**Background**

A stamping plant passes sheet blanks down lines of presses that stand several metres apart. It needs a floor-standing six-axis robot arm for each gap, to take a blank out of one die and lay it in the next. The plant runs and repairs the robots itself, and one stopped robot stops the whole line. The price should be in the middle of the market. The maker builds machines from sand castings and machined parts, 200 of these a year. It can't pay for permanent moulds, and a small crew assembles with a crane and hand tools.

**Goals**

- Carry 100 kg, tooling included, with its centre up to 500 mm ahead of the tool face.
- Reach 3,500 mm from the upright axis to the wrist centre.
- Turn 185° each way about the upright axis, at 105°/s.
- Return to a taught point within 0.1 mm.
- If the control fails at full speed, stretched and loaded, stop the turn mechanically within 15° beyond its range.
- Pick up narrow oiled blanks of 8 kg, hold them through an emergency stop, and notice two that stick together.
- Let one person change the tooling by hand.
- After a repair, find each axis's zero again without teaching the line anew.
- Need no more than four kinds of motor as spares.

**Constraints**

- Robot without floor fixing and tooling: 1,400 kg at most.
- Fixed part, with its floor fixing: within a circle of 1.2 m.
- Tool face to ISO 9409-1-125-6-M10.
- Supply: three-phase 400 V, 7.3 kW, from a separate cabinet; air at 6 bar.
- 10 to 55 °C, in oil mist and dust; protection IP65.

---

**What the stretched arm weighs on its shoulder**

The worst standing load comes with both arms level. The payload's centre then lies 1,350 + 1,400 + 215 + 500 = 3,465 mm from the shoulder, and 100 kg makes 3.4 kN m there. The arms, wrist and valves add nearly 6 kN m by estimated masses. The shoulder must hold about 9 kN m, the elbow about 3.3 kN m, and the wrist's bending axis, for the payload alone, 981 N × 0.715 m = 0.70 kN m.

**Splitting 3,500 mm**

The reach is 750 mm from the upright axis to the shoulder, 1,350 mm of link arm and 1,400 mm of forearm. A shoulder only 400 mm out would need 350 mm more arm and raise the payload's moment at the shoulder by a tenth. The column, which never lifts itself, carries that length more cheaply. A rod from the shoulder could drive the elbow, but it would limit the fold and add joints to maintain. The elbow gets its own motor.

**Taking the weight off**

The shoulder reducer is rated at 7,000 N m, so it needs help. A counterweight for 6.8 kN m would be about 690 kg at one metre, half the permitted mass. A gas-loaded hydraulic cylinder does it instead, pulling on a pin 185 mm behind the shoulder. Its 70 mm bore and 40 mm rod leave 2,592 mm²; 120 bar gives 31 kN with the link arm upright. With the arm level it takes off an estimated 6.8 kN m, which leaves about 2.4 kN m. With the link arm upright it has no lever, and the shoulder holds the level forearm's 3.3 kN m alone. With the link arm 30° back, the cylinder pulls the same way as the forearm's weight, and the shoulder holds about 4 kN m, its most. A fast full stroke at 55 °C should reach 247 bar, or 64 kN. A disc bursts at 330 bar.

**Six drives, three kinds of motor**

Cycloidal reducers carry each joint on their own bearings, so only A5 needs another, on the far side of its fork. The three main axes use one type of 7 kW motor, the first two wrist axes one type of 3 kW, and the last has 2 kW. At the joints, limited by reducer or motor:

- A1, upright: 4,900 N m rated, 12,250 peak. At 258:1 and 105°/s the motor turns at 4,520 rpm, within its 4,800.
- A2, shoulder: 7,000 and 17,500 N m, against about 4 kN m standing at worst.
- A3, elbow: 4,900 and 12,250 N m, against 3.3 kN m.
- A4 and A5: 1,000 and 2,500 N m, against 0.70 kN m.
- A6: 527 and 1,500 N m; a load centred on its axis asks nothing of it at rest.

The reducers' screwed joints are meant to hold by friction. The tightest is the A4 carrier: 20 M8 × 19 kN × 0.1 × 70 mm = 2,660 N m, against 2,500. That 6% rests on assumed friction and preload: both must be measured before release, or the joint pinned.

**A slim wrist, driven from behind**

Motors at the wrist would be simple, but they would thicken the part that enters the die. The A4 and A5 motors sit on the forearm's rear face and drive forward through tubes 1,136 mm long. A steel tube of 32 × 2 mm would whirl at 4,000 rpm at best, below the 4,450 it must run. Carbon fibre of that size should not whirl below 6,400. Plug-in jaw couplings let the arm grow with heat.

The A6 motor lies inside the forearm on the gearbox lid, its shaft running through the A5 shaft. That avoids a third long tube, but the wrist must come out before this motor can be changed.

The A1 and A6 spur pairs run at 14 and 27 m/s and are bought with ground flanks. The slower A4 and A5 pairs, under 8 m/s, are hobbed and case-hardened in the shop.

**Stopping a turn of more than 360°**

The range is 370°, so a fixed block would get in the way. A dog under the column instead drags a slider along a rail across the base, and just past 185° the slider meets a pad. Robot and drives carry an estimated 8.5 kJ, and the motor, held to the reducer's 12,250 N m, can add 2.6 kJ. An aluminium honeycomb pad of 80 × 47.6 mm at 40 MPa crushes at 152 kN. Over 75 mm it takes 11.4 kJ, with no rebound. It must then be replaced. If the fault also takes away the torque limit, the motor pushes with 110 N m × 258 × 0.85 = 24.1 kN m. Over the 12° of crushing that adds 5.1 kJ instead of 2.6, and the total of 13.6 kJ is more than this pad can take.

**Castings for two hundred a year**

Sand casting suits the number and the foundry, and its cores give hollow links with openings for motors and cables. Base, column, link arm, wrist neck and swivel housing are ductile iron. The forearm is A356 aluminium, because its weight loads both elbow and shoulder. Main walls are 18 mm in the base, 16 in the column, 12 in the link arm and 10 in the forearm. Reducer seats are milled to pilots. Round parts are turned, and brackets are laser-cut.

**Leads, hoses and the blank**

Eight leads rise through a 115 mm tube in the middle of A1 and fill 13% of it. Clamped at both ends over 590 mm, they twist instead of winding up. An 80 mm conduit for air and bus climbs outside the link arm, and a 54 mm one for motor leads runs inside it. A third hangs from the valve plate to the tool, held off by an outrigger.

Two cups give 1,250 N. In an emergency stop 3.85 m from the upright axis, estimated at 23.9 m/s² with friction 0.4, each kilogram asks 9.8 + 23.9 / 0.4 = 70 N. An 8 kg blank therefore has a factor of 2.2 there. At full reach the cups are 3.50 + 1.07 = 4.57 m out. A sprung sensor ahead of the cups finds double sheets, and a lever coupling releases the boom.

**Building it and repairing it**

Column, A1 reducer and base are joined first and set on the anchored plate. Link arm, shoulder motor and counterbalance follow. The wrist is built on the bench and slid into the forearm, the rear motors plug in behind it, and the forearm goes onto the link arm. Valves, hoses and tool come last.

Each joint has a gauge that guides a dial feeler into a notch across the joint. Where a zero depends on a reducer's case or carrier, a diamond pin puts it back at the same angle. Power and resolver plugs differ, so they can't be swapped.

**Check against the brief**

- 100 kg, centre 500 mm ahead: met at rest on every axis, by estimated masses; in motion, to be tested.
- Reach: met, 3,500 mm.
- Turn and speed: met, ±185° at 105°/s.
- Repeat within 0.1 mm: to be tested.
- Mechanical stop: about 12.5° beyond the range by geometry. The pad has only 3% in hand over 11.1 kJ, and that counts on the drive's torque limit still working after the fault. Without the limit the target is missed: before release both pads must take 15 kJ over the same 75 mm, a tenth above the estimate, dog, slider, rail, dowels, anchors and reducer bearings must be shown to withstand a stop at the resulting 200 kN, and the stop must be tested with a stretched, loaded arm at full speed. The slider's 50 mm peg has to be settled first: 200 kN acting 38 mm above its root bend it with about 610 MPa, close to its steel's yield.
- 8 kg blank: a factor of 2.2 by estimate 3.85 m out, gripped on its centre line; to be tested. The stop at 4.57 m has to be worked out first, and the cups enlarged if they fall short. Wider or heavier blanks need another boom.
- Double sheets: to be tested.
- Tool change by hand: lever provided; to be tested.
- Zero after repair: gauges and pins provided; accuracy to be tested.
- Kinds of motor: met, three of four allowed.
- Mass: planned at 1,240 kg; to be weighed.
- Floor circle: met, 1,060 of 1,200 mm.
- Tool face: met, six M10 on a 125 mm circle, with five extra threads.
- 400 V and 6 bar: met, with connectors for 690 V and 10 bar. 7.3 kW: to be measured.
- 10 to 55 °C: counterbalance pressure within its limit by estimate; the rest to be tested.
- IP65: to be tested.
- Price: not costed.
- Assembly with crane and hand tools: not met with these alone. Bearings are pressed in and gears go on hot, so the crew also needs a press and a heater.

Weak spots still open: the counterbalance rod runs bare behind a wiper, and needs a boot or proof that its seal lasts in dust. The A6 motor is slow to reach; the plant hasn't yet said whether it can bear that stop or wants a spare wrist. With the tool hose fitted, the controller holds A4 and A6 to 180° each way and A5 to 90°. Near A5's full 122.5° the hose bracket can touch the wrist's neck; at 90° it passes the forearm with over 40 mm to spare. The model doesn't have the 15 kJ pads yet; it still has the pads that take 11.4 kJ.

design.py (build123d, millimetres) builds the pieces and their assembly, and ends with product, the parts list, where each made piece names the folder of its shop programs. Its other words: bodies: what moves as one, the first standing still; joins: how the copies of a body hold; joints: a tree, each at 0 in the pose drawn; stops: copies that meet at the end of a range; loops: pins that close a linkage; couples: gears, screws, belts and cables; followers: pushed along until they touch; springs: their two ends; cables: drawn only; order: each copy with the way it comes from, and how far; show: about six seconds of the product at work; stands: false if it is held, hung or bolted down; mounted: what a wall, door or bench holds; pushed: stays until it is moved on; yearly: how many are made in a year; spec: the ratings, loads, sizes and flows of such a product; drives: what moves each axis; tools: tool points with their payload; tolerances: datums, sizes and fits that matter, by piece. Part 1 of 7:

FILE: design.py
"""Six-axis press-linking robot, 100 kg at 3,500 mm, with its hose package, valve plate and suction boom."""

import math
from bisect import bisect
from functools import cache
from itertools import accumulate
from typing import NamedTuple

from build123d import *


# ---------------------------------------------------------------- axes and pose
# Each link has x forward, y to the robot's left and z up.
A2_OUT, A2_UP = 750, 590  # A2 from A1 and from the base face
LINK_LENGTH, FOREARM, ELBOW_DROP, HAND = 1350, 1400, 41, 215  # A2 to A3, A3 to the wrist centre, A3 above A4, A5 to the flange
LEAN, DIP = 17.5, 30.5
RANGE = {"A1": (-185, 185), "A2": (-120, 70), "A3": (-120, 155), "A4": (-350, 350), "A5": (-122.5, 122.5), "A6": (-350, 350)}
HOSE_RANGE = RANGE | {"A4": (-180, 180), "A5": (-90, 90), "A6": (-180, 180)}  # as the controller holds them with the tool conduit fitted
POSE = {"A1": 0, "A2": -90 - LEAN, "A3": 90 + LEAN + DIP, "A4": 0, "A5": -DIP, "A6": 0}  # as the controller counts them
MASTER = {"A1": 0, "A2": -90, "A3": 110, "A4": 0, "A5": 0, "A6": 0}  # where each zero gauge stands over its notch

# ---------------------------------------------------------------- shop sizes
PITCH = {3: 0.5, 4: 0.7, 5: 0.8, 6: 1, 8: 1.25, 10: 1.5, 12: 1.75, 16: 2, 20: 2.5, 24: 3}
CLEAR = {3: 3.4, 4: 4.5, 5: 5.5, 6: 6.6, 8: 9, 10: 11, 12: 13.5, 16: 17.5, 20: 22, 24: 25}
HEAD = {3: 5.5, 4: 7, 5: 8.5, 6: 10, 8: 13, 10: 16, 12: 18, 16: 24, 20: 30}  # ISO 4762
HEX_KEY = {3: 2.5, 4: 3, 5: 4, 6: 5, 8: 6, 10: 8, 12: 10, 16: 14, 20: 17}
SINK = {3: 6.5, 4: 8, 5: 10, 6: 11, 8: 15, 10: 17.5, 12: 20, 16: 26, 20: 33}  # counterbores
PLAY, TIGHT, SNUG, LEAD_IN, DRAFT = 0.06, 0.04, 0.01, 0.8, 2  # off a pilot, on a press fit, on a bearing seat (k5, N7), chamfer of a seat, degrees
SHRINK, END_PLAY = 0.025, 0.2  # on a gear that goes on hot; along a shaft that lies between two shoulders
PUSH = 0.02  # play of a bearing ring that is pushed home by hand (g6, G7)
BACKLASH, GROUND_BACKLASH, RUN = 0.1, 0.04, 0.1  # off each hobbed and each ground tooth; radial gap inside bought units
FIXTURE_D = 9  # holes by which the base frame is screwed to the machine table
G_QUARTER = (13.16, 1.337)  # ISO 228 G1/4
PLUG_THREAD, PLUG_HEAD = (16, 1.5), 21  # DIN 908 oil plugs
FEELER_D, NOTCH = 5, (4, 4)  # bore of the zero gauges; their notches, across and deep
CLOCK_PIN, PIN_SEAT, PIN_HOLE = (10, 28), 16, 13  # diamond pins that clock the reducers and the wrist to their links; how deep they are pressed in, and the hole that takes them

# ---------------------------------------------------------------- foundation plate and base frame
PLATE_D, PLATE_BORE, PLATE_T, ANCHOR_R, ANCHOR_SPREAD = 1060, 560, 60, 490, 22  # anchors
FOOT_SQUARE, FOOT_R, FOOT_W, FOOT_T = 830, 520, 250, 30
BOLT_R, BOLT_SPREAD, DOWEL_D = 480, 7.5, 20  # eight M24, in pairs about the diagonals
BASE_WALL, DECK_Z, LENS_R = 18, 195, 630  # wall; front and back of the frame are arcs of LENS_R
BASE_LOW, BASE_HIGH = (394, 412), (308, 394)  # half length and half width, at the foot and at the deck
FORK_Y, FORK_W, FORK_Z, FORK_H = 302, 150, 139, 72  # fork-lift pockets
LEDGE_W, LEDGE_Z, LEDGE_R, LEDGE_RIB = 290, 108, 250, 26
PEDESTAL_R, PEDESTAL_Z = 186, 221
BOX_W, BOX_TOP, BOX_FRONT = 320, 290, -258  # connector housing at the rear
PANEL_X, PANEL_Z, PANEL_TILT, PANEL_W, PANEL_H, PANEL_T = -450, 152, 10, 280, 244, 5
PANEL_OPENING, POWER_SOCKET, PANEL_PORTS, PORT_THREAD = (230, 160, 27), (-62, 0), [(80, 0), (16, 52), (16, 0), (80, 52)], (20, 1.5)
TUBE_D, TUBE_BORE, TUBE_FROM, TUBE_TO = 125, 115, 183, 425  # cable tube through A1
POST_R, POST_ANGLE, POST_TOP = (255, 277), 135, BOX_TOP  # carries the A1 gauge; the frame lies on it and on the housing while its foot is milled
# The A1 drag stop slides in a steel rail that lies across the connector housing; a dog under the column takes it along to either pad.
# Stretched out with 100 kg at 105 deg/s, robot and drive train carry 8.5 kJ, and the drive at its peak adds 2.6 kJ over the 12 degrees of overrun.
STOP_X, STOP_SEAT, STOP_TRAVEL, STOP_CRUSH, STOP_PLAY, STOP_ROOF = -336, 219, 80, 75, 0.4, 189
SLIDER, PEG, PEG_ROOT, STOP_PAD, TROUGH_R = (80, 120, 47.6), (50, 49), 2, (80, 100, 47.6), 10
TROUGH_L, RAIL_WALL, RAIL_FLOOR, STOP_COVER_T = SLIDER[1] + 2 * (STOP_TRAVEL + STOP_PAD[1]), 20, 12, 12
RAIL, RAIL_DOWEL_L = (SLIDER[0] + 2 * RAIL_WALL, TROUGH_L + 2 * RAIL_WALL, RAIL_FLOOR + SLIDER[2] + STOP_PLAY), 32
# The leads through A1 are clamped as one bundle of 62 mm under the base's roof and over the tube. The 590 mm between the clamps hang in a slack bend and twist by
# 320 degrees a metre at the end of the range; they fill 13% of the tube. Diameter, x and y of each lead in the tube
BUNDLE = {"harness": (26, -4, -16), "A1": (14, 20, -8), "A2": (14, 20, 10), "air": (16, 1, 21), "bus": (10, 2, 4.5), "supply": (10, -12, 7), "data": (9, -18, 19), "earth": (7, -24, -5)}
BUNDLE_CLAMP, BASE_CLAMP_X, BUNDLE_BEND = (66, 76), -296, 130  # across and rise

# ---------------------------------------------------------------- rotating column
DRUM_R, DRUM_Z, COLUMN_DECK, COLUMN_WALL = 245, 255, 410, 16
DRUM_PAD, DOG_X, DOG_Z, DOG_W = (6, 26, 38), 385, 304, 44  # the pad's height, width and arc in degrees; the A1 stop's dog
A1_MOTOR_X, A1_MODULE, A1_WHEEL_TEETH, A1_PINION_TEETH = 185, 2.5, 124, 24  # teeth
A1_WHEEL_Z, A1_WHEEL_W, A1_WHEEL_WEB, A1_WHEEL_BORE = 348, 30, 14, 160
# y, then x, z and radius of the front and of the rear circle of the outline at that y
COLUMN_MIDDLE = (0, A2_OUT, A2_UP, 231, -125, 490, 185)
COLUMN_LEFT = [(70, A2_OUT, A2_UP, 229, -110, 490, 182), (122, A2_OUT, A2_UP, 225, -70, 490, 174), (152, A2_OUT, A2_UP, 217, 20, 492, 158),
               (173, A2_OUT, A2_UP, 202, 220, 520, 116), (183, A2_OUT, A2_UP, 186, 440, 560, 62)]
COLUMN_RIGHT = [(-20, 560, 568, 217, -124, 490, 184), (-55, 300, 535, 197, -122, 490, 181), (-115, 215, 520, 180, -115, 490, 170),
                (-155, 155, 508, 152, -105, 490, 146), (-172, 110, 500, 112, -95, 490, 108)]
EYE_BOLT_Y, EYE_BOLT_Z = 54, 817  # seat for the ring bolt that is screwed in for transport
WINDOW_R, WINDOW_BACK, A2_MOTOR_Y = 166, 55, 32
WELL, PLUG_WELL = (108, 430, 250), (297, 150, 150)  # opening in the top, and its bay over the A1 motor's plugs: middle x, length, width
# A cross rib ahead of the bay ties the roof to both cheeks: its rear face, its thickness, y and z along its lower edge, and the radius of its arch
ROOF_RIB_X, ROOF_RIB_T, ROOF_RIB_EDGE, ROOF_RIB_ARCH = 376, 14, [(200, 725), (-15, 690), (-130, 510), (-200, 510)], 150
# A bent stand in the well carries the upper clamp of the A1 bundle and the ends of the two conduits
STAND_T, STAND_BEND, STAND_W, STAND_FOOT, STAND_WING, STAND_CLAMP_Z, STAND_HOLDER_Z = 8, 8, 64, 46, (-96, 54, 50), 458, 620
STOP_ANGLES, STOP_R, STOP_Y = (257, 292), (227, 285), -88  # block that the A2 buffers meet
LUG_Y, LUG_Z = -272, 350  # carries the conduit bracket
RDC_X, RDC_Z = -322, 505  # resolver box on the tail

# ---------------------------------------------------------------- link arm
FOOT_DRUM_R, FOOT_FACE, FOOT_BACK, LINK_WALL = 207, -26, -162, 12
HEAD_R, HEAD_FACE, HEAD_FLOOR = 156, -202, -232
# z, half depth, then y of the outer ridge, the crease, the inner edge and the inner ridge
LINK_ROWS = [(-125, 164, -366, -222, -128, -92), (-60, 196, -374, -229, -134, -94), (10, 205, -380, -237, -142, -96), (150, 191, -388, -255, -165, -104),
             (390, 158, -396, -288, -198, -132), (560, 135, -402, -303, -211, -152), (760, 121, -404, -307, -223, -168), (970, 116, -403, -301, -226, -180),
             (1180, 125, -398, -286, -224, -190), (1290, 147, -388, -276, -214, -200), (1350, 155, -376, -271, -209, -201), (1410, 144, -356, -266, -208, -202),
             (1460, 110, -326, -262, -208, -203), (1492, 64, -292, -259, -208, -204), (1504, 24, -268, -257, -208, -205)]
SKIRT_LIP = [(-270, 20), (-150, 20), (-80, 34), (0, 62), (70, 70), (130, 44), (186, 17), (270, -6)]  # x, z of the arch over the harness
SKIRT_Y, SCOOP = -238, ((1512, -258), (1200, -404))  # the head's slanted face: z and y of its two ends
SCOOP_R, SCOOP_LOW = 121, (1280, 72)
HORN_R, HORN_Y, HORN_ENDS = 238, -57, (87, -28)  # buffer horns on the foot, degrees from the link's axis
BUFFER_D, BUFFER_H = 46, 32
CLAMP_SEATS = [(200, -394), (1090, -408)]  # z, y of the conduit clamps' bosses
CRANK, BALANCER_Y, FORK_GAP, EAR_Y = 185, -262, 56, -326  # the counterbalance's pin

# ---------------------------------------------------------------- forearm
WRIST_LENGTH = 305
ARM_END, ARM_BACK, ARM_WALL = FOREARM - WRIST_LENGTH, -205, 10
ARM_TUBE = [(60, 96), (200, 112), (420, 123), (700, 128), (920, 126), (1100, 121)]  # x, radius
ARM_KEEL = [(-210, -146, 146, 78), (-120, -154, 156, 82), (100, -162, 160, 84), (380, -160, 142, 80), (620, -140, 124, 68), (860, -108, 104, 44)]  # x, z from, z to, half width
BARREL_R, BARREL_FACE, A3_MOTOR_Y = 166, -100, 90
SHAFT_OFFSET, DRIVE_TUBE, SLEEVE = 72, (32, 2), (40, 80, 40)  # wrist drive shafts: tube and wall; sleeve across, long, socket
COUPLING_HUB, JAW_GAP, JAW_L, JAW_ANGLE, HUB_WEB = 25, 16, 14, 40, 8  # plug-in jaw couplings behind them
# The A6 motor's leads run back in a duct that belongs to the wrist, and end in two sockets
DUCT, DUCT_X, DUCT_WINDOW = (30, 3), (295, 1020), (605, 90, 20)  # across and wall; from and to; x, length and width of the window for the leads
INLETS, INLET_D, GROMMET_GRIP = {"power": (320, 115), "signal": (375, 118)}, 40, 0.8  # x and y; hole in the wall; a grommet's bore under its plug
A3_STOP_R, A3_STOP_Y, A3_STOP_ENDS = 198, -148, (-12, 36)
PAD_XS, PAD_Z = (-120, 390), 186
SHELF_Z, SHELF_T, SHELF_X, SHELF_Y, SHELF_NOSE = 231, 15, (-427, 590), (-100, 200), (476, 60)  # the valve plate; x and y of the step in its left edge

# ---------------------------------------------------------------- wrist, x from the wrist centre
WRIST_FLANGE_R, WRIST_FLANGE_T, WRIST_PILOT, WRIST_PLAY, WRIST_NOSE_R, WRIST_SCREW_R = 122, 14, 200, 0.16, 101, 110
GEAR_ROOM, CHAMBER_R, LOBE_R, LID_T, LID_BOSS, BELL = (-350, -304), 62, 22, 22, 12, (96, 66)
WRIST_MODULE, WRIST_WHEEL_TEETH, WRIST_PINION_TEETH, WHEEL_W = 2, 55, 17, 16
ANVIL_WAY = 32  # through the gear room's floor under each pinion bearing: an anvil backs the inner ring while the shaft is pressed in
A4_WHEEL_X, A5_WHEEL_X = -324, -346
A4_OUTPUT_X, NECK_FLANGE_R, NECK_SEAT_X = -236, 94, -220
NECK_ROWS = [(-228, 63, 63), (-200, 59, 58), (-140, 55, 51), (-80, 53, 46), (-20, 50, 45)]  # x, half width, half height
NECK_HEAD_R, NECK_RIGHT, NECK_LEFT, NECK_DISC_R = 55, -62, 66, 77
A5_TUBE, A5_TUBE_BAR, A6_SHAFT_D, NEEDLE_BEARING = (30, 19), 35, 15, (15, 21, 12)
BIG_BEVEL, SMALL_BEVEL = (2.5, 24, 23), (2, 19, 13)  # module, teeth, pitch radius at the toe
CHEEK_R, CHEEK_IN, CHEEK_OUT, CAP_T = 116, 69, 134, 13
FORK_CLEAR, FORK_FLARE = 45, 6  # the fork's faces from the wrist centre, and the degrees by which they lean away from the neck at each end of A5
FORK_ANGLE = 180 - RANGE["A5"][1] - FORK_FLARE
WRIST_BUFFER, WRIST_BUFFER_OUT = (20, 5), 90  # the buffers on those faces, and how far out they meet the neck
COVER_R, COVER_FACE, COVER_T, NEAR_IN = 76, -122, 17, -66
CROSS_TEETH, CROSS_W, CARTRIDGE_D, CARTRIDGE_Y = 48, 18, 52, -88  # A6 spur pair
CROSS_X = WRIST_MODULE * CROSS_TEETH
SWIVEL_FACE, SWIVEL_R, A6_OUTPUT_X = 160, 100, 184
PINION_BEARING, TUBE_BEARING, NECK_BEARING, PIVOT_BEARING, CROSS_BEARING = (20, 37, 9), (30, 42, 7), (30, 72, 19), (50, 80, 16), (15, 32, 9)  # bore, outside, width
PINION_SEAL, SHAFT_SEAL, PIVOT_SEAL, TUBE_SEAL = (20, 35, 7), (15, 26, 7), (50, 80, 8), (TUBE_D, 150, 12)
NECK_BEARING_X, BIG_BEVEL_BORE, BEVEL_BORE, BEVEL_HUB, A4_INPUT_D = -69, 28, 12, 29, 48
SHAFT_BEARING, SHIM, NEEDLE_SPAN, NECK_SLEEVE_BORE = (12, 32, 10), (12, 18, 0.5), 47, 65
# DIN 472 and DIN 471: the groove's diameter and width, then the ring's thickness, width, lugs and gap
LID_CLIP, EYE_CLIP, SHAFT_CLIP = (33.7, 1.3, 1.2, 3.2, 5.4, 4), (71, 2.65, 2.5, 6.1, 7.8, 9), (11.5, 1.1, 1, 1.8, 3.3, 1)
FLANGE_D, FLANGE_CIRCLE, FLANGE_BORE = 160, 125, 80  # ISO 9409-1-125-6-M10, with five more threads between the six

# ---------------------------------------------------------------- counterbalance, x from its rear pin
ANCHOR_X, BOSS_Y, REAR_PIN_D, REAR_PIN_SEAT, ROD_PIN_D, ROD_PIN_L = -220, -232, 40, 70, 35, 128
CYLINDER_D, CYLINDER_BORE, BARREL_X, ROD_D = 90, 70, (70, 536), 40
TRACK_X, RELIEF_D = (95, 485), 71  # the piston's ground track; the bore is wider under the welds, whose roots lie 25 from the track
# Bottom and barrel meet in a full V of 55 degrees, welded through onto the bottom's spigot. The eye's weld fills a 45 degree bevel from 24 to 52 across.
# The manifold's fillet weld, which also seals its socket, has legs of 10 on the manifold and 12 along the barrel.
CYLINDER_FLOOR, WELD_LAND, WELD_BEVELS, EYE_WELD = 78, 1, (4, 5), (24, 14)  # root face; length of the bevel on bottom and barrel; the eye's root and bevel
EYE_R, EYE_W, EYE_FLAT, MANIFOLD_X, MANIFOLD_W, MANIFOLD_REACH = 55, 60, 48, (510, 590), 112, 176
PORT_X, VENT_X, FLASK_OFFSET, FLASK, FLASK_THREAD, ROD_THREAD = 544, 86, 136, (170, 305), (27, 2), (27, 2)
PISTON_L, PISTON_BACK, ROD_END_L, ROD_STUD, GLAND_T, GLAND_D = 40, 701, 70, 36, 15, 72  # the piston's back lies PISTON_BACK behind the rod's pin
ROD_END_R, ROD_END_W, ROD_FLATS = 48, 48, (36, 22)  # the rod end floats on its pin, 4 clear of each cast face of the fork; the flats' width across and length
# Charged to 120 bar at 20 deg C with the link arm upright, it takes 6.8 kN m off A2 with the link arm level. A fast full stroke at 55 deg C drives 0.93 l into the
# accumulator and reaches 247 bar (nitrogen as a real gas), 64 kN: three quarters of the bursting disc's 330 bar.
# The rod runs bare, behind a wiper and without a boot

# ---------------------------------------------------------------- hose package and tooling
BIG_CONDUIT, TOOL_CONDUIT, SMALL_CONDUIT = 80, 66, 54
HOLDER_RISE = {BIG_CONDUIT: 76, TOOL_CONDUIT: 56, SMALL_CONDUIT: 58}
BRACKET_T = 12
COLUMN_HOLDERS = {BIG_CONDUIT: [(130, -452, 0), (-440, -318, -40)], SMALL_CONDUIT: [(215, -365, 0), (-130, -365, 0)]}  # x, y, heading
STAND_HOLDERS = {BIG_CONDUIT: 32, SMALL_CONDUIT: -74}  # y
ARM_HOLDERS = {BIG_CONDUIT: (462, -146), SMALL_CONDUIT: (268, -124), TOOL_CONDUIT: (548, -20)}
HOLDER_W, HOLDER_WALL, HOLDER_STUD = 40, 11, 12
RING_R, RING_T, RING_X, RING_EAR, RING_SCREW_Y = 120, 20, 189, (18, 138), 130
OUTRIGGER_D, OUTRIGGER_Y, OUTRIGGER_Z, HOLDER_Y, HOLDER_SEAT, HOLDER_TILT, PORT_CLAMP_Y = 30, (114, 424), 30, 330, 31, 40, 215
RING_LUG, LUG_SCREW_YS = (104, 164, 48, 40), (126, 152)  # the outrigger's socket on the ring: y from and to, height, thickness
ADAPTER_D, ADAPTER_T, COUPLING = 200, 90, (76, 170)
BOOM_D, BOOM_X, TOOL_TUBE_D, TOOL_WALL, CROSS_BAR, NOSE_X = 50, (432, 940), 40, 3, (965, 900), (990, 1172)  # the cross bar's x and length
CUP_Y, CUP_X, CUP_D, CUP_H, SENSOR_X, SHEET_Z = 395, 1070, 110, 28, 1212, -92  # the cups' lips lie on the sheet
SENSOR_D, SENSOR_PLAY, SENSOR_LEAD, SENSOR_TRAVEL, SENSOR_FLOOR, SENSOR_TOP = 54, 0.6, 3, 12, -10, 4  # the sensor stands proud of the lips and gives way against its spring
SENSOR_SPRING = (1.6, 32, 4, 50, 32)  # wire, outside, active coils, free and fitted length
RISER, BOX_EAR, BULKHEAD_X, BULKHEAD_Y, BULKHEAD_ZS, BULKHEAD_T = (80, 40), (-400, -230, 325), 420, 170, (170, 120, 70), 8
# x, y of the middle of each unit on the valve plate, and the spacing of its two screws along x
MODULES = {"Ejector": ([(283, -12), (283, 44)], 80), "Valve terminal": ([(20, 115)], 280), "Distributor": ([(10, -62)], 300), "Regulator": ([(-350, -30), (-250, 80)], 40)}

# ---------------------------------------------------------------- resolver box
RDC_BOX, RDC_WALL, RDC_FLOOR, RDC_SHIFT, RDC_POST, RDC_HOLE, RDC_LID_T = (210, 136, 48), 6, 8, 55, 15, 44, 3
GASKET, GASKET_SEAT, RDC_CORNER = 3, 2, 26  # square foam strip, and the depth of its rebate
BOARD_SIZE, BOARD_X, BOARD_SCREWS = (120, 104, 1.6), 28, (110, 94)
BOARD_PLUG_X, BOARD_PLUGS = -55, {"A2": 36, "A1": 24, "X31": 12, "A3": 0, "A4": -12, "A5": -24, "A6": -36}  # y of each motor's plug and of the cabinet's
LEAD_D = dict.fromkeys(BOARD_PLUGS, 8) | {"X31": 9}


# ---------------------------------------------------------------- bought drives, insides
class Motor(NamedTuple):
    """Synchronous servo motor with brake and resolver; its flange lies on z = 0 and the shaft points to -z."""
    square: float
    length: float
    flange: float
    pilot: float
    circle: float
    screw: int
    shaft: tuple  # across, long
    key: tuple  # wide, top from the axis
    kg: float
    name: str


class Reducer(NamedTuple):
    """Cycloidal reducer with its own main bearings and seals; the output face lies on z = 0 and the body on +z."""
    carrier: float
    length: float
    bore: float
    case: tuple  # diameter, z from, z to of each step
    discs: tuple
    ratio: float
    kg: tuple  # carrier, case, input
    name: str


# Flanges IEC 60072 FF215, FF130 and FF100; the shaft ends are cut short for robots.
MAIN_MOTOR = Motor(192, 260, 18, 180, 215, 12, (32, 65), (10, 19), 24, "AC servo motor 7 kW, 40 N m rated, 110 N m peak, 4800 rpm, with 24 V holding brake 60 N m and resolver")
WRIST_MOTOR = Motor(126, 240, 12, 110, 130, 8, (19, 35), (6, 12), 10, "AC servo motor 3 kW, 8 N m rated, 25 N m peak, 6000 rpm, with 24 V holding brake 13 N m and resolver")
HAND_MOTOR = Motor(96, 200, 10, 80, 100, 6, (19, 30), (6, 12), 5.5, "AC servo motor 2 kW, 4 N m rated, 12 N m peak, 6000 rpm, with 24 V holding brake 5 N m and resolver")
A1_GEAR = Reducer(340, 120, 170, ((480, 12, 40), (400, 40, 60), (388, 60, 120)), (44, 84), 50, (62, 33, 8.5), "hollow cycloidal reducer 480, 50:1, rated 4900 N m, peak 12250 N m, moment 34000 N m")
A2_GEAR = Reducer(320, 135, 50, ((412, 10, 32), (356, 32, 52), (344, 52, 135)), (44, 92), 267, (72, 18.5, 1.8), "cycloidal reducer 412, 267:1, rated 7000 N m, peak 17500 N m, moment 20000 N m")
A3_GEAR = Reducer(256, 138, 50, ((324, 25, 108), (284, 108, 123), (272, 123, 138)), (46, 90), 252, (39, 15.5, 2.8), "cycloidal reducer 324, 252:1, rated 4900 N m, peak 12250 N m, moment 11000 N m")
A4_GEAR = Reducer(156, 54, 50, ((196, 6, 54),), (18, 38), 46, (5.4, 3.2, 0.5), "hollow cycloidal reducer 196, 46:1, rated 1000 N m, peak 2500 N m, moment 3000 N m")
A5_GEAR = Reducer(146, 58, 30, ((166, 8, 42), (200, 42, 58)), (18, 38), 48, (4.8, 2.8, 0.55), "cycloidal reducer 200, 48:1, rated 1000 N m, peak 2500 N m, moment 2700 N m")
A6_GEAR = Reducer(132, 58, 24, ((194, 11, 24), (150, 24, 54)), (18, 38), 155, (4.3, 2.1, 0.2), "cycloidal reducer 194, 155:1, rated 600 N m, peak 1500 N m, moment 2000 N m")
A1_OUTPUT_Z, A2_OUTPUT_Y, A3_OUTPUT_Y, A5_OUTPUT_Y = 215, 6, -208, 62
MOTOR_HOLE = 123  # cored behind each main motor's pilot
EFFICIENCY = 0.85


# ================================================================ helpers
def on_x(x, way=1, y=0, z=0):
    return Plane((x, y, z), x_dir=(0, 1, 0), z_dir=(way, 0, 0))


def on_y(y, way=1, x=0, z=0):
    return Plane((x, y, z), x_dir=(1, 0, 0), z_dir=(0, way, 0))


def on_z(z, way=1, x=0, y=0):
    return Plane((x, y, z), x_dir=(1, 0, 0), z_dir=(0, 0, way))


def polar(radius, angle):
    return radius * math.cos(math.radians(angle)), radius * math.sin(math.radians(angle))


def ring(radius, count, start=0.0):
    return [polar(radius, start + 360 * k / count) for k in range(count)]


def corners(length, width, x=0, y=0):
    return [(x + i * length / 2, y + j * width / 2) for i in (-1, 1) for j in (-1, 1)]


def round_y(y, radius, angle, way, x=0, z=0):
    """A face that looks along a circle about Y; the angle runs from +z toward +x."""
    c, s = polar(1, angle)
    return Plane((x + radius * s, y, z + radius * c), x_dir=(0, 1, 0), z_dir=(way * c, 0, -way * s))


def out_z(radius, angle, z):
    """A face that looks away from Z."""
    return Plane((*polar(radius, angle), z), x_dir=(0, 0, 1), z_dir=(*polar(1, angle), 0))


def out_y(y, radius, angle, x=0, z=0):
    """A face that looks away from an axis along Y; the angle runs from +z toward +x."""
    c, s = polar(1, angle)
    return Plane((x + radius * s, y, z + radius * c), x_dir=(0, 1, 0), z_dir=(s, 0, c))


def broken(points):
    """The outline with each corner that has a third number chamfered by it."""
    out = []
    for before, point, after in zip(points[-1:] + points[:-1], points, points[1:] + points[:1]):
        if len(point) == 2:
            out.append(point)
            continue
        for other in (before, after):
            share = point[2] / math.dist(point[:2], other[:2])
            out.append((point[0] + (other[0] - point[0]) * share, point[1] + (other[1] - point[1]) * share))
    return out


def outline(points, plane=Plane.XY, radii=None):
    """A flat face through the points; radii rounds all corners (a number) or those of the given indices."""
    face = Face(Wire.make_polygon(broken(list(points))))
    for k, radius in (radii if isinstance(radii, dict) else dict.fromkeys(range(len(points)), radii) if radii else {}).items():
        face = face.fillet_2d(radius, [min(face.vertices(), key=lambda v: math.dist((v.X, v.Y), points[k][:2]))])
    return face.moved(plane.location)


def half(points, radii=None):
    """The half section (r, z) of a round piece."""
    return outline(points, Plane.XZ, radii)


def spun(points, plane=Plane.XY, radii=None, seam=0):
    return Solid.revolve(half(points, radii), 360, Axis.Z).moved(plane.location * Rot(0, 0, seam))


def rod(d, z0, z1, plane=Plane.XY, x=0, y=0):
    return Solid.make_cylinder(d / 2, z1 - z0).moved(plane.location * Pos(x, y, z0))


def rounded(length, width, radius, x=0, y=0, plane=Plane.XY):
    return outline([corners(length, width, x, y)[k] for k in (0, 2, 3, 1)], plane, radius)


def block(x0, x1, y0, y1, z0, z1, radius=0):
    return Solid.extrude(rounded(x1 - x0, y1 - y0, radius, (x0 + x1) / 2, (y0 + y1) / 2, on_z(z0)), (0, 0, z1 - z0))


def teardrop(x0, y0, r0, x1, y1, r1, plane=Plane.XY):
    """Two circles and the tangents between them."""
    way, turn = math.degrees(math.atan2(y0 - y1, x0 - x1)), math.degrees(math.acos((r1 - r0) / math.hypot(x0 - x1, y0 - y1)))
    a, b, c = (Vector(x0, y0) + Vector(*polar(r0, way + t)) for t in (-turn, 0, turn))
    d, e, f = (Vector(x1, y1) + Vector(*polar(r1, way + t)) for t in (turn, 180, -turn))
    return Face(Wire([Edge.make_three_point_arc(a, b, c), Edge.make_line(c, d), Edge.make_three_point_arc(d, e, f), Edge.make_line(f, a)])).moved(plane.location)


def through(faces, ruled=True):
    return Solid.make_loft([face.outer_wire() for face in faces], ruled)


def oval(plane, low, high, wide, n):
    """A full section from low to high along the parting and wide to each side of it; n is 2 for an ellipse. Its flanks lean in for draft."""
    middle, reach, edges = (low + high) / 2, (high - low) / 2, []
    lean = math.tan(math.radians(DRAFT)) * wide * (n > 2)
    turns = [k * math.pi / 200 for k in range(201)]
    for side in (wide, -wide):
        rise = [abs(math.sin(t)) ** (2 / n) if 0 < k < 200 else 0 for k, t in enumerate(turns)]
        fine = [Vector(middle + (reach - lean * r) * math.copysign(abs(math.cos(t)) ** (2 / n), math.cos(t)), side * r) for t, r in zip(turns, rise)]
        run = [0, *accumulate((b - a).length for a, b in zip(fine, fine[1:]))]
        spots = [(bisect(run, s := run[-1] * k / 12) - 1, s) for k in range(1, 12)]
        points = [fine[0], *(fine[i] + (fine[i + 1] - fine[i]) * ((s - run[i]) / (run[i + 1] - run[i])) for i, s in spots), fine[-1]]
        ways = [Vector(-lean, way * side).normalized() * (run[-1] / 12) for way in (1, -1)]
        edges.append(Edge.make_spline(points, ways, parameters=list(range(13)), scale=False))
    return Face(Wire(edges)).moved(plane.location)


def fair(rows, count, weight=1.0):
    """Rows at even steps, on curves that pass through the given ones and never overshoot them."""
    steps = [math.hypot(b[0] - a[0], weight * max(abs(v - u) for u, v in zip(a[1:], b[1:]))) for a, b in zip(rows, rows[1:])]
    rates = [[(v - u) / h for u, v in zip(a, b)] for a, b, h in zip(rows, rows[1:], steps)]
    slopes = [rates[0], *([2 * p * q / (p + q) if p * q > 0 else 0 for p, q in zip(a, b)] for a, b in zip(rates, rates[1:])), rates[-1]]
    out = []
    for i in range(count):
        s, k = i * sum(steps) / (count - 1), 0
        while k < len(steps) - 1 and s > steps[k]:
            s, k = s - steps[k], k + 1
        t, h = s / steps[k], steps[k]
        out.append([(1 + 2 * t) * (1 - t) ** 2 * a + t * (1 - t) ** 2 * h * p + t * t * (3 - 2 * t) * b + t * t * (t - 1) * h * q
                    for a, b, p, q in zip(rows[k], rows[k + 1], slopes[k], slopes[k + 1])])
    return out


def join(*solids):
    """Adds each solid to the piece that is being built."""
    for solid in solids:
        add(solid, clean=False)


def take(*solids):
    """Takes each solid out of the piece that is being built."""
    for solid in solids:
        add(solid, mode=Mode.SUBTRACT, clean=False)


class Seat(NamedTuple):
    """A round machined face, step or bore: all between inner and d is cut from stock above the face to depth below it."""
    face: Plane
    d: float
    depth: float = 0
    inner: float = 0
    stock: float = 0
    fit: bool = False
    spots: tuple = ((0, 0),)
    corner: float = 0  # radius in the corner round the inner diameter

    def solids(self):
        r, top = self.d / 2, self.stock or 0.01
        wall = [(r, -LEAD_IN), (r + LEAD_IN, 0), (r + LEAD_IN, top)] if self.fit else [(r, top)]
        cut = spun([(self.inner / 2, top), (self.inner / 2, -self.depth), (r, -self.depth), *wall], radii={1: self.corner} if self.corner else None)
        return [cut.moved(self.face.location * Pos(*spot)) for spot in self.spots]


class Pocket(NamedTuple):
    """A machined face or pocket of any outline, drawn in the face's own x and y."""
    face: Plane
    shape: Face
    depth: float = 0
    stock: float = 0

    def solids(self):
        return [Solid.extrude(self.shape.moved(Pos(0, 0, -self.depth)), (0, 0, self.depth + (self.stock or 0.01))).moved(self.face.location)]


class Holes(NamedTuple):
    """Holes into a face: "drill", "ream" or "tap", to a depth or through; sink is a counterbore (across, deep); above is what stands over a rough face."""
    face: Plane
    spots: list
    d: float
    depth: float
    kind: str = "drill"
    through: bool = False
    sink: tuple = ()
    pitch: float = 0
    above: float = 0
    point: bool = False  # the drill's point is drawn

    def lead(self):
        return self.pitch or PITCH[self.d]

    def core(self):
        """The drill's diameter and the depth that it reaches."""
        if self.kind == "tap":
            return round((self.d - self.lead()) * 10 + 0.01) / 10, self.depth + (0 if self.through else 2.5 * self.lead())
        return (self.d - (0.25 if self.d > 13 else 0.2), self.depth + (0 if self.through else 0.5)) if self.kind == "ream" else (self.d, self.depth)

    def solids(self):
        (core, deep), top = self.core(), self.above or 0.01
        mouth = [(self.sink[0] / 2, top), (self.sink[0] / 2, -self.sink[1]), (self.d / 2, -self.sink[1])] if self.sink else [(self.d / 2, top)]
        end = [(core / 2, -self.depth), (core / 2, -deep)] if deep > self.depth else []
        cut = spun([(0, top), *mouth, (self.d / 2, -self.depth), *end, (0, -deep - 0.3 * core * self.point)])
        return [cut.moved(self.face.location * Pos(*spot)) for spot in self.spots]


def tapped(face, spots, d, depth, **more):
    return Holes(face, spots, d, depth, "tap", **more)


def cleared(face, spots, screw, depth, sunk=0, **more):
    """Clearance holes for screws of that size, counterbored if sunk is given."""
    return Holes(face, spots, CLEAR[screw], depth, through=True, sink=(SINK[screw], sunk) if sunk else (), **more)


def port(face, spots, depth, **more):
    """Threads for oil plugs, through a wall."""
    return tapped(face, spots, PLUG_THREAD[0], depth, pitch=PLUG_THREAD[1], through=True, **more)


def pin_seat(face, spots):
    return Holes(face, spots, CLOCK_PIN[0], PIN_SEAT, "ream")


def pin_hole(face, spots):
    return Holes(face, spots, CLOCK_PIN[0], PIN_HOLE, "ream")


def notch(gauge, gap, neighbour=Location()):
    """The notch that lies the gap under a zero gauge, in the axes of the piece across the joint, which lies at neighbour when the axis is mastered."""
    return Holes(Plane(neighbour.inverse() * gauge.offset(-gap).location), CENTRE, *NOTCH, above=2)


def machine(*features):
    """Cuts seats, pockets and holes out of the piece that is being built."""
    for feature in features:
        if not isinstance(feature, Holes):
            add(feature.solids(), mode=Mode.SUBTRACT, clean=False)
    if holes := [solid for feature in features if isinstance(feature, Holes) for solid in feature.solids()]:
        add(holes, mode=Mode.SUBTRACT, clean=False)


def threads(*patterns):
    """The tapped holes of a piece, as the product lists them."""
    return [{"male": False, "d": h.d, "pitch": h.lead(), "from": list(h.face.from_local_coords((*spot, 0))), "to": list(h.face.from_local_coords((*spot, -h.depth)))}
            for h in patterns if h.kind == "tap" for spot in h.spots]


def stud(d, length, pitch=0):
    return [{"male": True, "d": d, "pitch": pitch or PITCH[d], "from": [0, 0, 0], "to": [0, 0, -length]}]


def gear_outline(module, teeth, z, backlash):
    """Involute teeth of 20 degrees, one of them on +x."""
    r, angle = module * teeth / 2, math.radians(20)
    base, tip, root = r * math.cos(angle), r + module, r - 1.25 * module
    involute = lambda a: math.tan(a) - a
    width = lambda q: (math.pi * module / 2 - backlash) / (2 * r) + involute(angle) - involute(math.acos(min(1, base / q)))
    point = lambda q, a: Vector(q * math.cos(a), q * math.sin(a), z)
    low, step, edges = max(base, root), 2 * math.pi / teeth, []
    for a in (k * step for k in range(teeth)):
        rise, fall = ([point(q, a + way * width(q)) for q in (low, low + 0.4 * (tip - low), tip)] for way in (-1, 1))
        if root < base:
            edges += [Edge.make_line(point(root, a - width(low)), rise[0]), Edge.make_line(fall[0], point(root, a + width(low)))]
        edges += [Edge.make_three_point_arc(*rise), Edge.make_line(rise[-1], fall[-1]), Edge.make_three_point_arc(*fall),
                  Edge.make_line(point(root, a + width(low)), point(root, a + step - width(low)))]
    return Face(Wire(edges))


def teeth_room(module, teeth, z0, z1, backlash=BACKLASH):
    """What the hob takes out of a blank."""
    rim = Face(Wire.make_circle(module * (teeth / 2 + 2), on_z(z0)), [gear_outline(module, teeth, z0, backlash).outer_wire()])
    return Solid.extrude(rim, (0, 0, z1 - z0))


def keyway(key, z0, z1):
    """DIN 6885 keyway of a hub, or the key that fills it, on +x."""
    return block(0, key[1], -key[0] / 2, key[0] / 2, z0, z1)


# ================================================================ screw patterns, shared by the pieces that they join
CENTRE = [(0, 0)]
BASE_BOLTS = [polar(BOLT_R, corner + side * BOLT_SPREAD) for corner in (45, 135, 225, 315) for side in (-1, 1)]
BASE_DOWELS, ANCHORS = ring(BOLT_R, 2, 45), [polar(ANCHOR_R, side + way * ANCHOR_SPREAD) for side in (90, 270) for way in (-1, 1)]
PANEL_SCREWS = [(i * (PANEL_W / 2 - 11), j * (PANEL_H / 2 - 12)) for i in (-1, 0, 1) for j in (-1, 0, 1) if i or j]
A1_CASE, A1_CARRIER, A1_WHEEL_SCREWS = ring(222, 24, 7.5), ring(145, 18, 10), ring(91, 8, 22.5)
A2_CASE, A2_CARRIER = ring(193, 30, 6), ring(140, 18, 10)
A3_CASE, A3_CARRIER = ring(151, 24, 7.5), ring(104, 18, 10)
WRIST_SCREWS = [polar(WRIST_SCREW_R, corner + 9.5 * k) for corner in (45, 135, 225, 315) for k in range(-2, 3)]
LID_DOWEL_ANGLE, CASE_PIN_ANGLE = 27, 9
A4_CASE, A4_CARRIER, LID_DOWELS = [polar(88, side + 18 * k) for side in (0, 180) for k in range(-4, 5)], ring(70, 20, 9), ring(73, 2, LID_DOWEL_ANGLE)
CASE_PIN, CARRIER_PIN = ring(88, 1, CASE_PIN_ANGLE), ring(28, 1, 90)  # clock the A4 case to the wrist housing, and the tool flange to the A6 carrier
A5_CASE, A5_CARRIER, CAP_SCREWS = ring(91.5, 16, 11.25), ring(64, 24, 7.5), ring(108.5, 8, 22.5)
A6_CASE, A6_CARRIER = [p for p in ring(88, 20, 9) if p[0] > -85], ring(52, 12, 15)
# At a friction of 0.1, A3's eighteen M16 at 82 kN carry 15,300 N m against its peak of 12,250, and A5's twenty-four M8 at 19 kN carry 2,900 N m against 2,500.
A2_CASE_PIN, A3_CASE_PIN, A3_CARRIER_PIN, A5_CARRIER_PIN, WRIST_PINS = ring(193, 1), ring(151, 1), ring(72, 1), ring(46, 1), ring(WRIST_SCREW_R, 2)
CARTRIDGE_SCREWS, GLAND_SCREWS = ring(31.5, 4, 45), ring(46, 8, 22.5)
RAIL_SCREWS, STOP_SCREWS = ([spot for span in spans for spot in corners(RAIL[0] - RAIL_WALL, span)] for spans in ((90, 270), (180, 380, 490)))  # into the base frame; into the rail
STOP_SCREWS += ring((RAIL[0] - RAIL_WALL) / 2, 2)  # one more pair in the middle, near where the slider's heel lifts against the cover
RAIL_DOWELS, STAND_SCREWS = [(0, -50), (0, 50)], [(-101, -18), (-101, 18)]
COVER_SCREWS = [(x + u, v) for x, side in ((0, 180), (CROSS_X, 0)) for u, v in (polar(65, side + a) for a in (-65, -22, 22, 65))] + [(CROSS_X / 2, -65), (CROSS_X / 2, 65)]
COVER_PLUGS = [(-28, -14), (CROSS_X / 2 + 8, 34), (CROSS_X + 26, 26)]
FLANGE_THREADS, FLANGE_PIN = ring(FLANGE_CIRCLE / 2, 12, 90)[1:], ring(FLANGE_CIRCLE / 2, 1, 90)
ADAPTER_SCREWS, COUPLING_SCREWS = ring(FLANGE_CIRCLE / 2, 6), corners(40, 40)
PAD_SCREWS = [(x + side * 24, 0) for x in PAD_XS for side in (-1, 1)]
BRACKET_SCREWS, RDC_SCREWS, LOCK_SCREWS = [(x, LUG_Y) for x in (-45, 0, 45)], ring(48, 4, 45), ring(34, 2, 55)
SHAFT_SPOTS = [(0, SHAFT_OFFSET), (0, -SHAFT_OFFSET)]
LEAD_SPOTS = {plug: polar(15, 180 - 4.2 * y) for plug, y in BOARD_PLUGS.items()}
BASE_BOND, LINK_BOND, BOND_R, BOND_DEPTH = (-413, 48), (0, -60), 113, 14  # each casting's earth screw, on bare metal

# Each zero gauge guides the pointed feeler of a dial gauge onto the piece across its joint. The feeler sinks deepest into the notch there when the axis stands at MASTER.
A1_GAUGE = out_z(POST_R[1] + 1, POST_ANGLE, POST_TOP - 20)  # on the base frame
A2_GAUGE_ANGLE, A2_GAUGE_R, A3_LUG, A3_LUG_X = 102, (212, 230), (50, 58), -18
A2_GAUGE = out_y(-13, A2_GAUGE_R[1], A2_GAUGE_ANGLE, A2_OUT, A2_UP)  # on the column
A3_GAUGE = on_z(LINK_LENGTH - A3_STOP_R - A3_LUG[1] / 2, -1, A3_LUG_X, A3_STOP_Y + 8)  # on the link arm
A4_GAUGE = on_x(NECK_SEAT_X, 1, *polar(86, 72))  # on the neck
A5_GAUGE, A6_GAUGE = on_y(CHEEK_IN + 16, 1, -CHEEK_R - 10), on_y(SWIVEL_R + 11, 1, A6_OUTPUT_X - 5)  # on the swivel housing

NOTCHES = {"A1": notch(A1_GAUGE, POST_R[1] + 1 - DRUM_R, Rot(0, 0, MASTER["A1"])),
           "A2": notch(A2_GAUGE, A2_GAUGE_R[1] - A2_GEAR.case[0][0] / 2, Pos(A2_OUT, 0, A2_UP) * Rot(0, MASTER["A2"] + 90, 0) * on_y(A2_OUTPUT_Y, -1).location),
           "A3": notch(A3_GAUGE, 66, Pos(0, 0, LINK_LENGTH) * Rot(0, MASTER["A3"] - 90, 0) * on_y(A3_OUTPUT_Y).location),
           "A4": notch(A4_GAUGE, NECK_SEAT_X - A4_OUTPUT_X + A4_GEAR.case[0][1], Rot(-MASTER["A4"], 0, 0) * on_x(A4_OUTPUT_X, -1).location),
           "A5": notch(A5_GAUGE, 31, Rot(0, -MASTER["A5"], 0)),
           "A6": notch(A6_GAUGE, SWIVEL_R + 11 - FLANGE_D / 2, Rot(MASTER["A6"], 0, 0) * on_x(0).location)}


def shoulder(motor):
    return round(0.29 * motor.shaft[0])


def motor_screws(motor, x=0, y=0):
    return [(x + u, y + v) for u, v in ring(motor.circle / 2, 4, 45)]


# ================================================================ base frame: ductile iron, poured on its foot
PANEL_FACE = Plane((PANEL_X, 0, PANEL_Z), x_dir=(0, 1, 0), z_dir=(-polar(1, PANEL_TILT)[0], 0, polar(1, PANEL_TILT)[1]))


def lens(z, reach, wide, radius=24):
    """The frame's plan at height z: front and back are arcs, the sides straight."""
    x = reach - LENS_R + math.sqrt(LENS_R**2 - wide**2)
    face = Face(Wire([Edge.make_three_point_arc((x, -wide), (reach, 0), (x, wide)), Edge.make_line((x, wide), (-x, wide)),
                      Edge.make_three_point_arc((-x, wide), (-reach, 0), (-x, -wide)), Edge.make_line((-x, -wide), (x, -wide))]))
    return face.fillet_2d(radius, face.vertices()).moved(Pos(0, 0, z))


def foot(z, inset):
    """One of the four corner feet, on the diagonal between +x and +y."""
    edge, far = FOOT_SQUARE / 2 - inset, FOOT_R - inset
    near, shoulder = math.sqrt(far**2 - edge**2), edge - FOOT_W / math.sqrt(2) + inset
    return outline([(edge, shoulder), (edge, near), polar(far + 4, 45), (near, edge), (shoulder, edge), (150, 300), (300, 150)], on_z(z), {0: 20, 1: 30, 2: 200, 3: 30, 4: 20})


def housing_plan(z, wall=0.0):
    back = PANEL_X + (z - PANEL_Z) * math.tan(math.radians(PANEL_TILT)) + wall
    front = BOX_FRONT + (BOX_TOP - z) * 0.04 - wall
    return rounded(front - back, BOX_W - 2 * wall + (BOX_TOP - z) * 0.07, 20 - wall / 2, (front + back) / 2, 0, on_z(z))


def ledge(grow=0.0):
    """The step between the two fork pockets."""
    with BuildPart() as step:
        loft([rounded(320, LEDGE_W + 2 * grow + wider, 22, 320, 0, on_z(z)) for z, wider in ((LEDGE_Z - grow, 0), (DECK_Z + 5, 8))], ruled=True)
        take(Solid.make_cone(LEDGE_R + 5 - grow, LEDGE_R - grow, 140, on_z(LEDGE_Z - 30)))
    return step.part


def fork_pocket(side, grow=0.0, length=900):
    return Solid.extrude(rounded(FORK_W + 2 * grow, FORK_H + 2 * grow, 18 + grow, side * FORK_Y, FORK_Z, on_x(-length / 2)), (length, 0, 0))


@cache
def base_skin():
    with BuildPart() as base:
        loft([lens(-4, BASE_LOW[0] + 10, BASE_LOW[1] + 2), lens(DECK_Z, *BASE_HIGH)], ruled=True)
        fillet(base.faces().sort_by(Axis.Z)[-1].edges(), 12)
        take(ledge())
        loft([lens(-4, FOOT_SQUARE / 2, FOOT_SQUARE / 2 + 1), lens(FOOT_T - 6, FOOT_SQUARE / 2 - 1, FOOT_SQUARE / 2)], ruled=True)
        with PolarLocations(0, 4):
            add(through([foot(-4, 0), foot(FOOT_T + 2, 1.3)]))
        loft([housing_plan(-4), housing_plan(BOX_TOP)], ruled=True)
        step = STOP_X - RAIL[0] / 2 - 2  # for the rail of the A1 stop
        take(Solid.extrude(outline([(step, STOP_SEAT + 4), (0, STOP_SEAT + 4), (0, BOX_TOP + 2), (step - 2.5, BOX_TOP + 2)], on_y(BOX_W, -1)), (0, -2 * BOX_W, 0)))
        add(Solid.make_cone(PEDESTAL_R + 3, PEDESTAL_R, PEDESTAL_Z + 14 - DECK_Z, on_z(DECK_Z - 10)))
        add(spun([(0, LEDGE_Z - 4), (LEDGE_RIB, LEDGE_Z - 4), (LEDGE_RIB - 4, DECK_Z - 4), (0, DECK_Z - 4)], on_z(0, 1, LEDGE_R - 4), {2: 6}, 180))
        post = Rot(0, 0, POST_ANGLE) * Pos(sum(POST_R) / 2, 0, 0)
        add(through([rounded(POST_R[1] - POST_R[0] + more, 30 + 2 * more, 5, plane=on_z(z)).moved(post) for z, more in ((DECK_Z - 5, 6), (POST_TOP, 0))]))
    return base.part


@cache
def base_room():
    """The hollow under the deck and in the connector housing."""
    with BuildPart() as room:
        loft([lens(-50, BASE_LOW[0] + 12, BASE_LOW[1] - BASE_WALL + 6), lens(DECK_Z - BASE_WALL, BASE_HIGH[0] - 12, BASE_HIGH[1] - BASE_WALL + 1)], ruled=True)
        take(ledge(BASE_WALL), *(fork_pocket(side, 14) for side in (-1, 1)))
        take(*(block(-450, 450, side * 380 - 60, side * 380 + 60, FORK_Z - FORK_H / 2 - 14, DECK_Z) for side in (-1, 1)))
        loft([housing_plan(-50, BASE_WALL), housing_plan(STOP_ROOF, BASE_WALL)], ruled=True)
        add(rod(TUBE_D - 7, DECK_Z - 40, PEDESTAL_Z + 4))
    return room.part


def panel_opening(out=10):
    return Solid.extrude(rounded(*PANEL_OPENING[:2], 16, plane=PANEL_FACE.offset(-PANEL_OPENING[2])), PANEL_FACE.z_dir * (PANEL_OPENING[2] + out))


BASE_BOND_FACE, RAIL_SEAT = on_z(BOX_TOP - 2, 1, *BASE_BOND), on_z(STOP_SEAT, 1, STOP_X)
BASE_CUTS = [Pocket(on_z(0, -1), rounded(920, 840, 40, -30), stock=6.2),
             Seat(on_z(PEDESTAL_Z), 2 * PEDESTAL_R + 14, inner=330, stock=5),
             Seat(on_z(PEDESTAL_Z), A1_GEAR.carrier, PEDESTAL_Z - A1_OUTPUT_Z, 100, 5, True),
             Seat(on_z(A1_OUTPUT_Z), TUBE_D, A1_OUTPUT_Z - TUBE_FROM, 100, fit=True),
             Seat(on_z(FOOT_T), 48, stock=4, spots=BASE_BOLTS),
             Seat(BASE_BOND_FACE, 34, stock=3),
             Pocket(RAIL_SEAT.offset(4), rounded(RAIL[0] + 32, BOX_W + 40, 10, 15), 4, 1)]
BASE_CLAMPING = Holes(on_z(DECK_Z), [polar(205, side + a) for side in (0, 180) for a in range(-75, 76, 30)], FIXTURE_D, BASE_WALL + 1, through=True)
BASE_HOLES = [cleared(on_z(DECK_Z - BASE_WALL, -1), A1_CARRIER, 16, 40, 2),
              cleared(on_z(FOOT_T), BASE_BOLTS, 24, FOOT_T),
              Holes(on_z(FOOT_T + 2), ring(BOLT_R, 4, 45), DOWEL_D, FOOT_T + 2, "ream", True),
              tapped(PANEL_FACE, PANEL_SCREWS, 6, 13),
              tapped(BASE_BOND_FACE, CENTRE, 8, BOND_DEPTH),
              tapped(RAIL_SEAT, RAIL_SCREWS, 10, 21),
              Holes(RAIL_SEAT, RAIL_DOWELS, DOWEL_D, RAIL_DOWEL_L - RAIL_FLOOR + 0.5, "ream"),
              tapped(on_z(STOP_ROOF, -1, BASE_CLAMP_X), CENTRE, 12, 16),
              tapped(A1_GAUGE, CENTRE, 10, POST_R[1] - POST_R[0] + 2, through=True)]


def make_base_frame():
    with BuildPart() as base:
        add(base_skin())
        take(base_room(), fork_pocket(-1), fork_pocket(1), panel_opening())
        machine(*BASE_CUTS, BASE_CLAMPING, *BASE_HOLES)
    return base.part


# ================================================================ rotating column: ductile iron, parted at y = 0
A2_FACE, RDC_FACE = on_y(0, -1, A2_OUT, A2_UP), on_x(RDC_X, -1, 0, RDC_Z)
COLUMN_PLUG, STAND_SEAT = [(-50, 100)], on_z(COLUMN_DECK + 3)


def column_body(wall=0.0):
    """The two sides, each lofted from the parting outward."""
    faces = []
    for rows in (COLUMN_LEFT, COLUMN_RIGHT):
        shrink = 1 - wall / abs(rows[-1][0])
        side = through([teardrop(xf, zf, rf - wall, xr, zr, rr - wall, on_y(y * shrink, -1)) for y, xf, zf, rf, xr, zr, rr in fair([COLUMN_MIDDLE, *rows], 12, 0.25)], ruled=False)
        faces += [face for face in side.faces() if abs(face.center().Y) > 1]
    return Solid(Shell(faces))


def column_drum():
    return spun([(0, DRUM_Z - 16), (DRUM_R, DRUM_Z - 3), (DRUM_R, COLUMN_DECK - 56), (140, COLUMN_DECK + 90), (0, COLUMN_DECK + 90)], radii={2: 90}, seam=-100)


def stop_block(y, inset):
    (a0, a1), (r0, r1) = STOP_ANGLES, STOP_R
    turn = math.degrees(inset / r0)
    spots = [(r0 + inset, a0 + turn), (r1 + 40, a0 + turn), (r1 + 40, a1 - turn), (r0 + inset, a1 - turn), (r0 + inset, (a0 + a1) / 2)]
    return outline([(A2_OUT + polar(r, a)[1], A2_UP + polar(r, a)[0]) for r, a in spots], on_y(y, -1), {0: 8, 1: 8, 2: 8, 3: 8})


def drum_pad():
    high, wide, arc = DRUM_PAD
    return Solid.revolve(half([(DRUM_R - 6, DRUM_Z + 1), (DRUM_R + high, DRUM_Z + 3), (DRUM_R + high, DRUM_Z + wide), (DRUM_R - 6, DRUM_Z + wide + 4)]), arc, Axis.Z)


def stop_dog():
    """Under the column's nose; its flanks meet the peg of the A1 stop."""
    rib = lambda y, inset: outline([(DRUM_R - 15, DOG_Z + inset), (DOG_X - inset, DOG_Z + inset), (DOG_X + 20 - inset, DOG_Z + 44), (DRUM_R - 15, DOG_Z + 34)], on_y(y, -1), {1: 6})
    return through([rib(-DOG_W / 2, 1), rib(0, 0), rib(DOG_W / 2, 1)])


def gauge_lug():
    place = Pos(A2_OUT, 0, A2_UP) * Rot(0, A2_GAUGE_ANGLE, 0)
    return through([rounded(28 - less, A2_GAUGE_R[1] - A2_GAUGE_R[0] - less, 3, 0, sum(A2_GAUGE_R) / 2, on_y(y, -1)).moved(place) for y, less in ((4, 0), (-24, 1.6))])


@cache
def column_skin():
    with BuildPart() as column:
        join(column_body())
        take(spun([(0, 5), (272, 5), (282, 200), (0, 200)], A2_FACE))  # room for the link arm's foot and its buffers
        join(through([stop_block(-2, -3), stop_block(STOP_Y, 0)]), column_drum())
        join(spun([(0, -70), (40, -70), (64, -4), (52, 3 - BOSS_Y), (0, 3 - BOSS_Y)], on_y(0, -1, ANCHOR_X, A2_UP)))  # counterbalance boss
        join(through([rounded(150, 44, 8, 0, LUG_Z - 16, on_y(-200, -1)), rounded(130, 36, 8, 0, LUG_Z - 16, on_y(LUG_Y - 24, -1))]))
        join(spun([(0, 0), (64, 0), (72, -70), (0, -70)], RDC_FACE, seam=30))
        join(drum_pad(), stop_dog(), gauge_lug())
    return column.part


@cache
def column_room():
    """The hollow of the column with its openings."""
    with BuildPart() as room:
        join(column_body(COLUMN_WALL))
        take(Solid.extrude(outline([*ROOF_RIB_EDGE, (-200, 850), (200, 850)], on_x(ROOF_RIB_X), {1: ROOF_RIB_ARCH}), (ROOF_RIB_T, 0, 0)))
        take(spun([(0, -A2_MOTOR_Y - 3), (290, -A2_MOTOR_Y - 3), (300, 200), (0, 200)], A2_FACE))
        take(rod(84, -10, 220, on_y(-120, -1, ANCHOR_X, A2_UP)), rod(44, EYE_BOLT_Z - 38, EYE_BOLT_Z + 20, on_z(0, 1, A2_OUT, EYE_BOLT_Y - 8)))
        join(through([rounded(*WELL[1:], 70, WELL[0], 0, on_z(z)) for z in (COLUMN_DECK - 20, 830)]))
        join(through([rounded(*PLUG_WELL[1:], 50, PLUG_WELL[0], 0, on_z(z)) for z in (A2_UP, 826)]))
        take(Solid.extrude(teardrop(A1_MOTOR_X, 0, 132, 0, 0, DRUM_R - 22, on_z(DRUM_Z)), (0, 0, COLUMN_DECK + 3 - DRUM_Z)), block(-400, RDC_X + 30, -70, 70, RDC_Z - 70, RDC_Z + 70))
        join(through([teardrop(A2_OUT, A2_UP, WINDOW_R + flare, A2_OUT - WINDOW_BACK, A2_UP - 4, WINDOW_R - 14 + flare, on_y(y, -1)) for y, flare in ((110, -4), (171, 0), (195, 14))]))
        join(rod(MOTOR_HOLE, -60, 12, A2_FACE), rod(RDC_HOLE, -50, 20, RDC_FACE), rod(60, 10, 124, on_y(0, -1, ANCHOR_X, A2_UP)))
        join(rod(A1_GEAR.case[1][0] - 6, DRUM_Z - 60, COLUMN_DECK - 22), rod(80, A1_WHEEL_Z - 12, COLUMN_DECK - 10, x=A1_MOTOR_X))
        join(rod(MOTOR_HOLE, COLUMN_DECK - 26, COLUMN_DECK + 20, x=A1_MOTOR_X), rod(TUBE_D + 8, COLUMN_DECK - 30, COLUMN_DECK + 20))
    return room.part


A2_MOTOR_FACE, COLUMN_BOND_FACE = on_y(A2_MOTOR_Y, 1, A2_OUT, A2_UP), on_y(A2_MOTOR_Y, 1, A2_OUT - BOND_R, A2_UP)
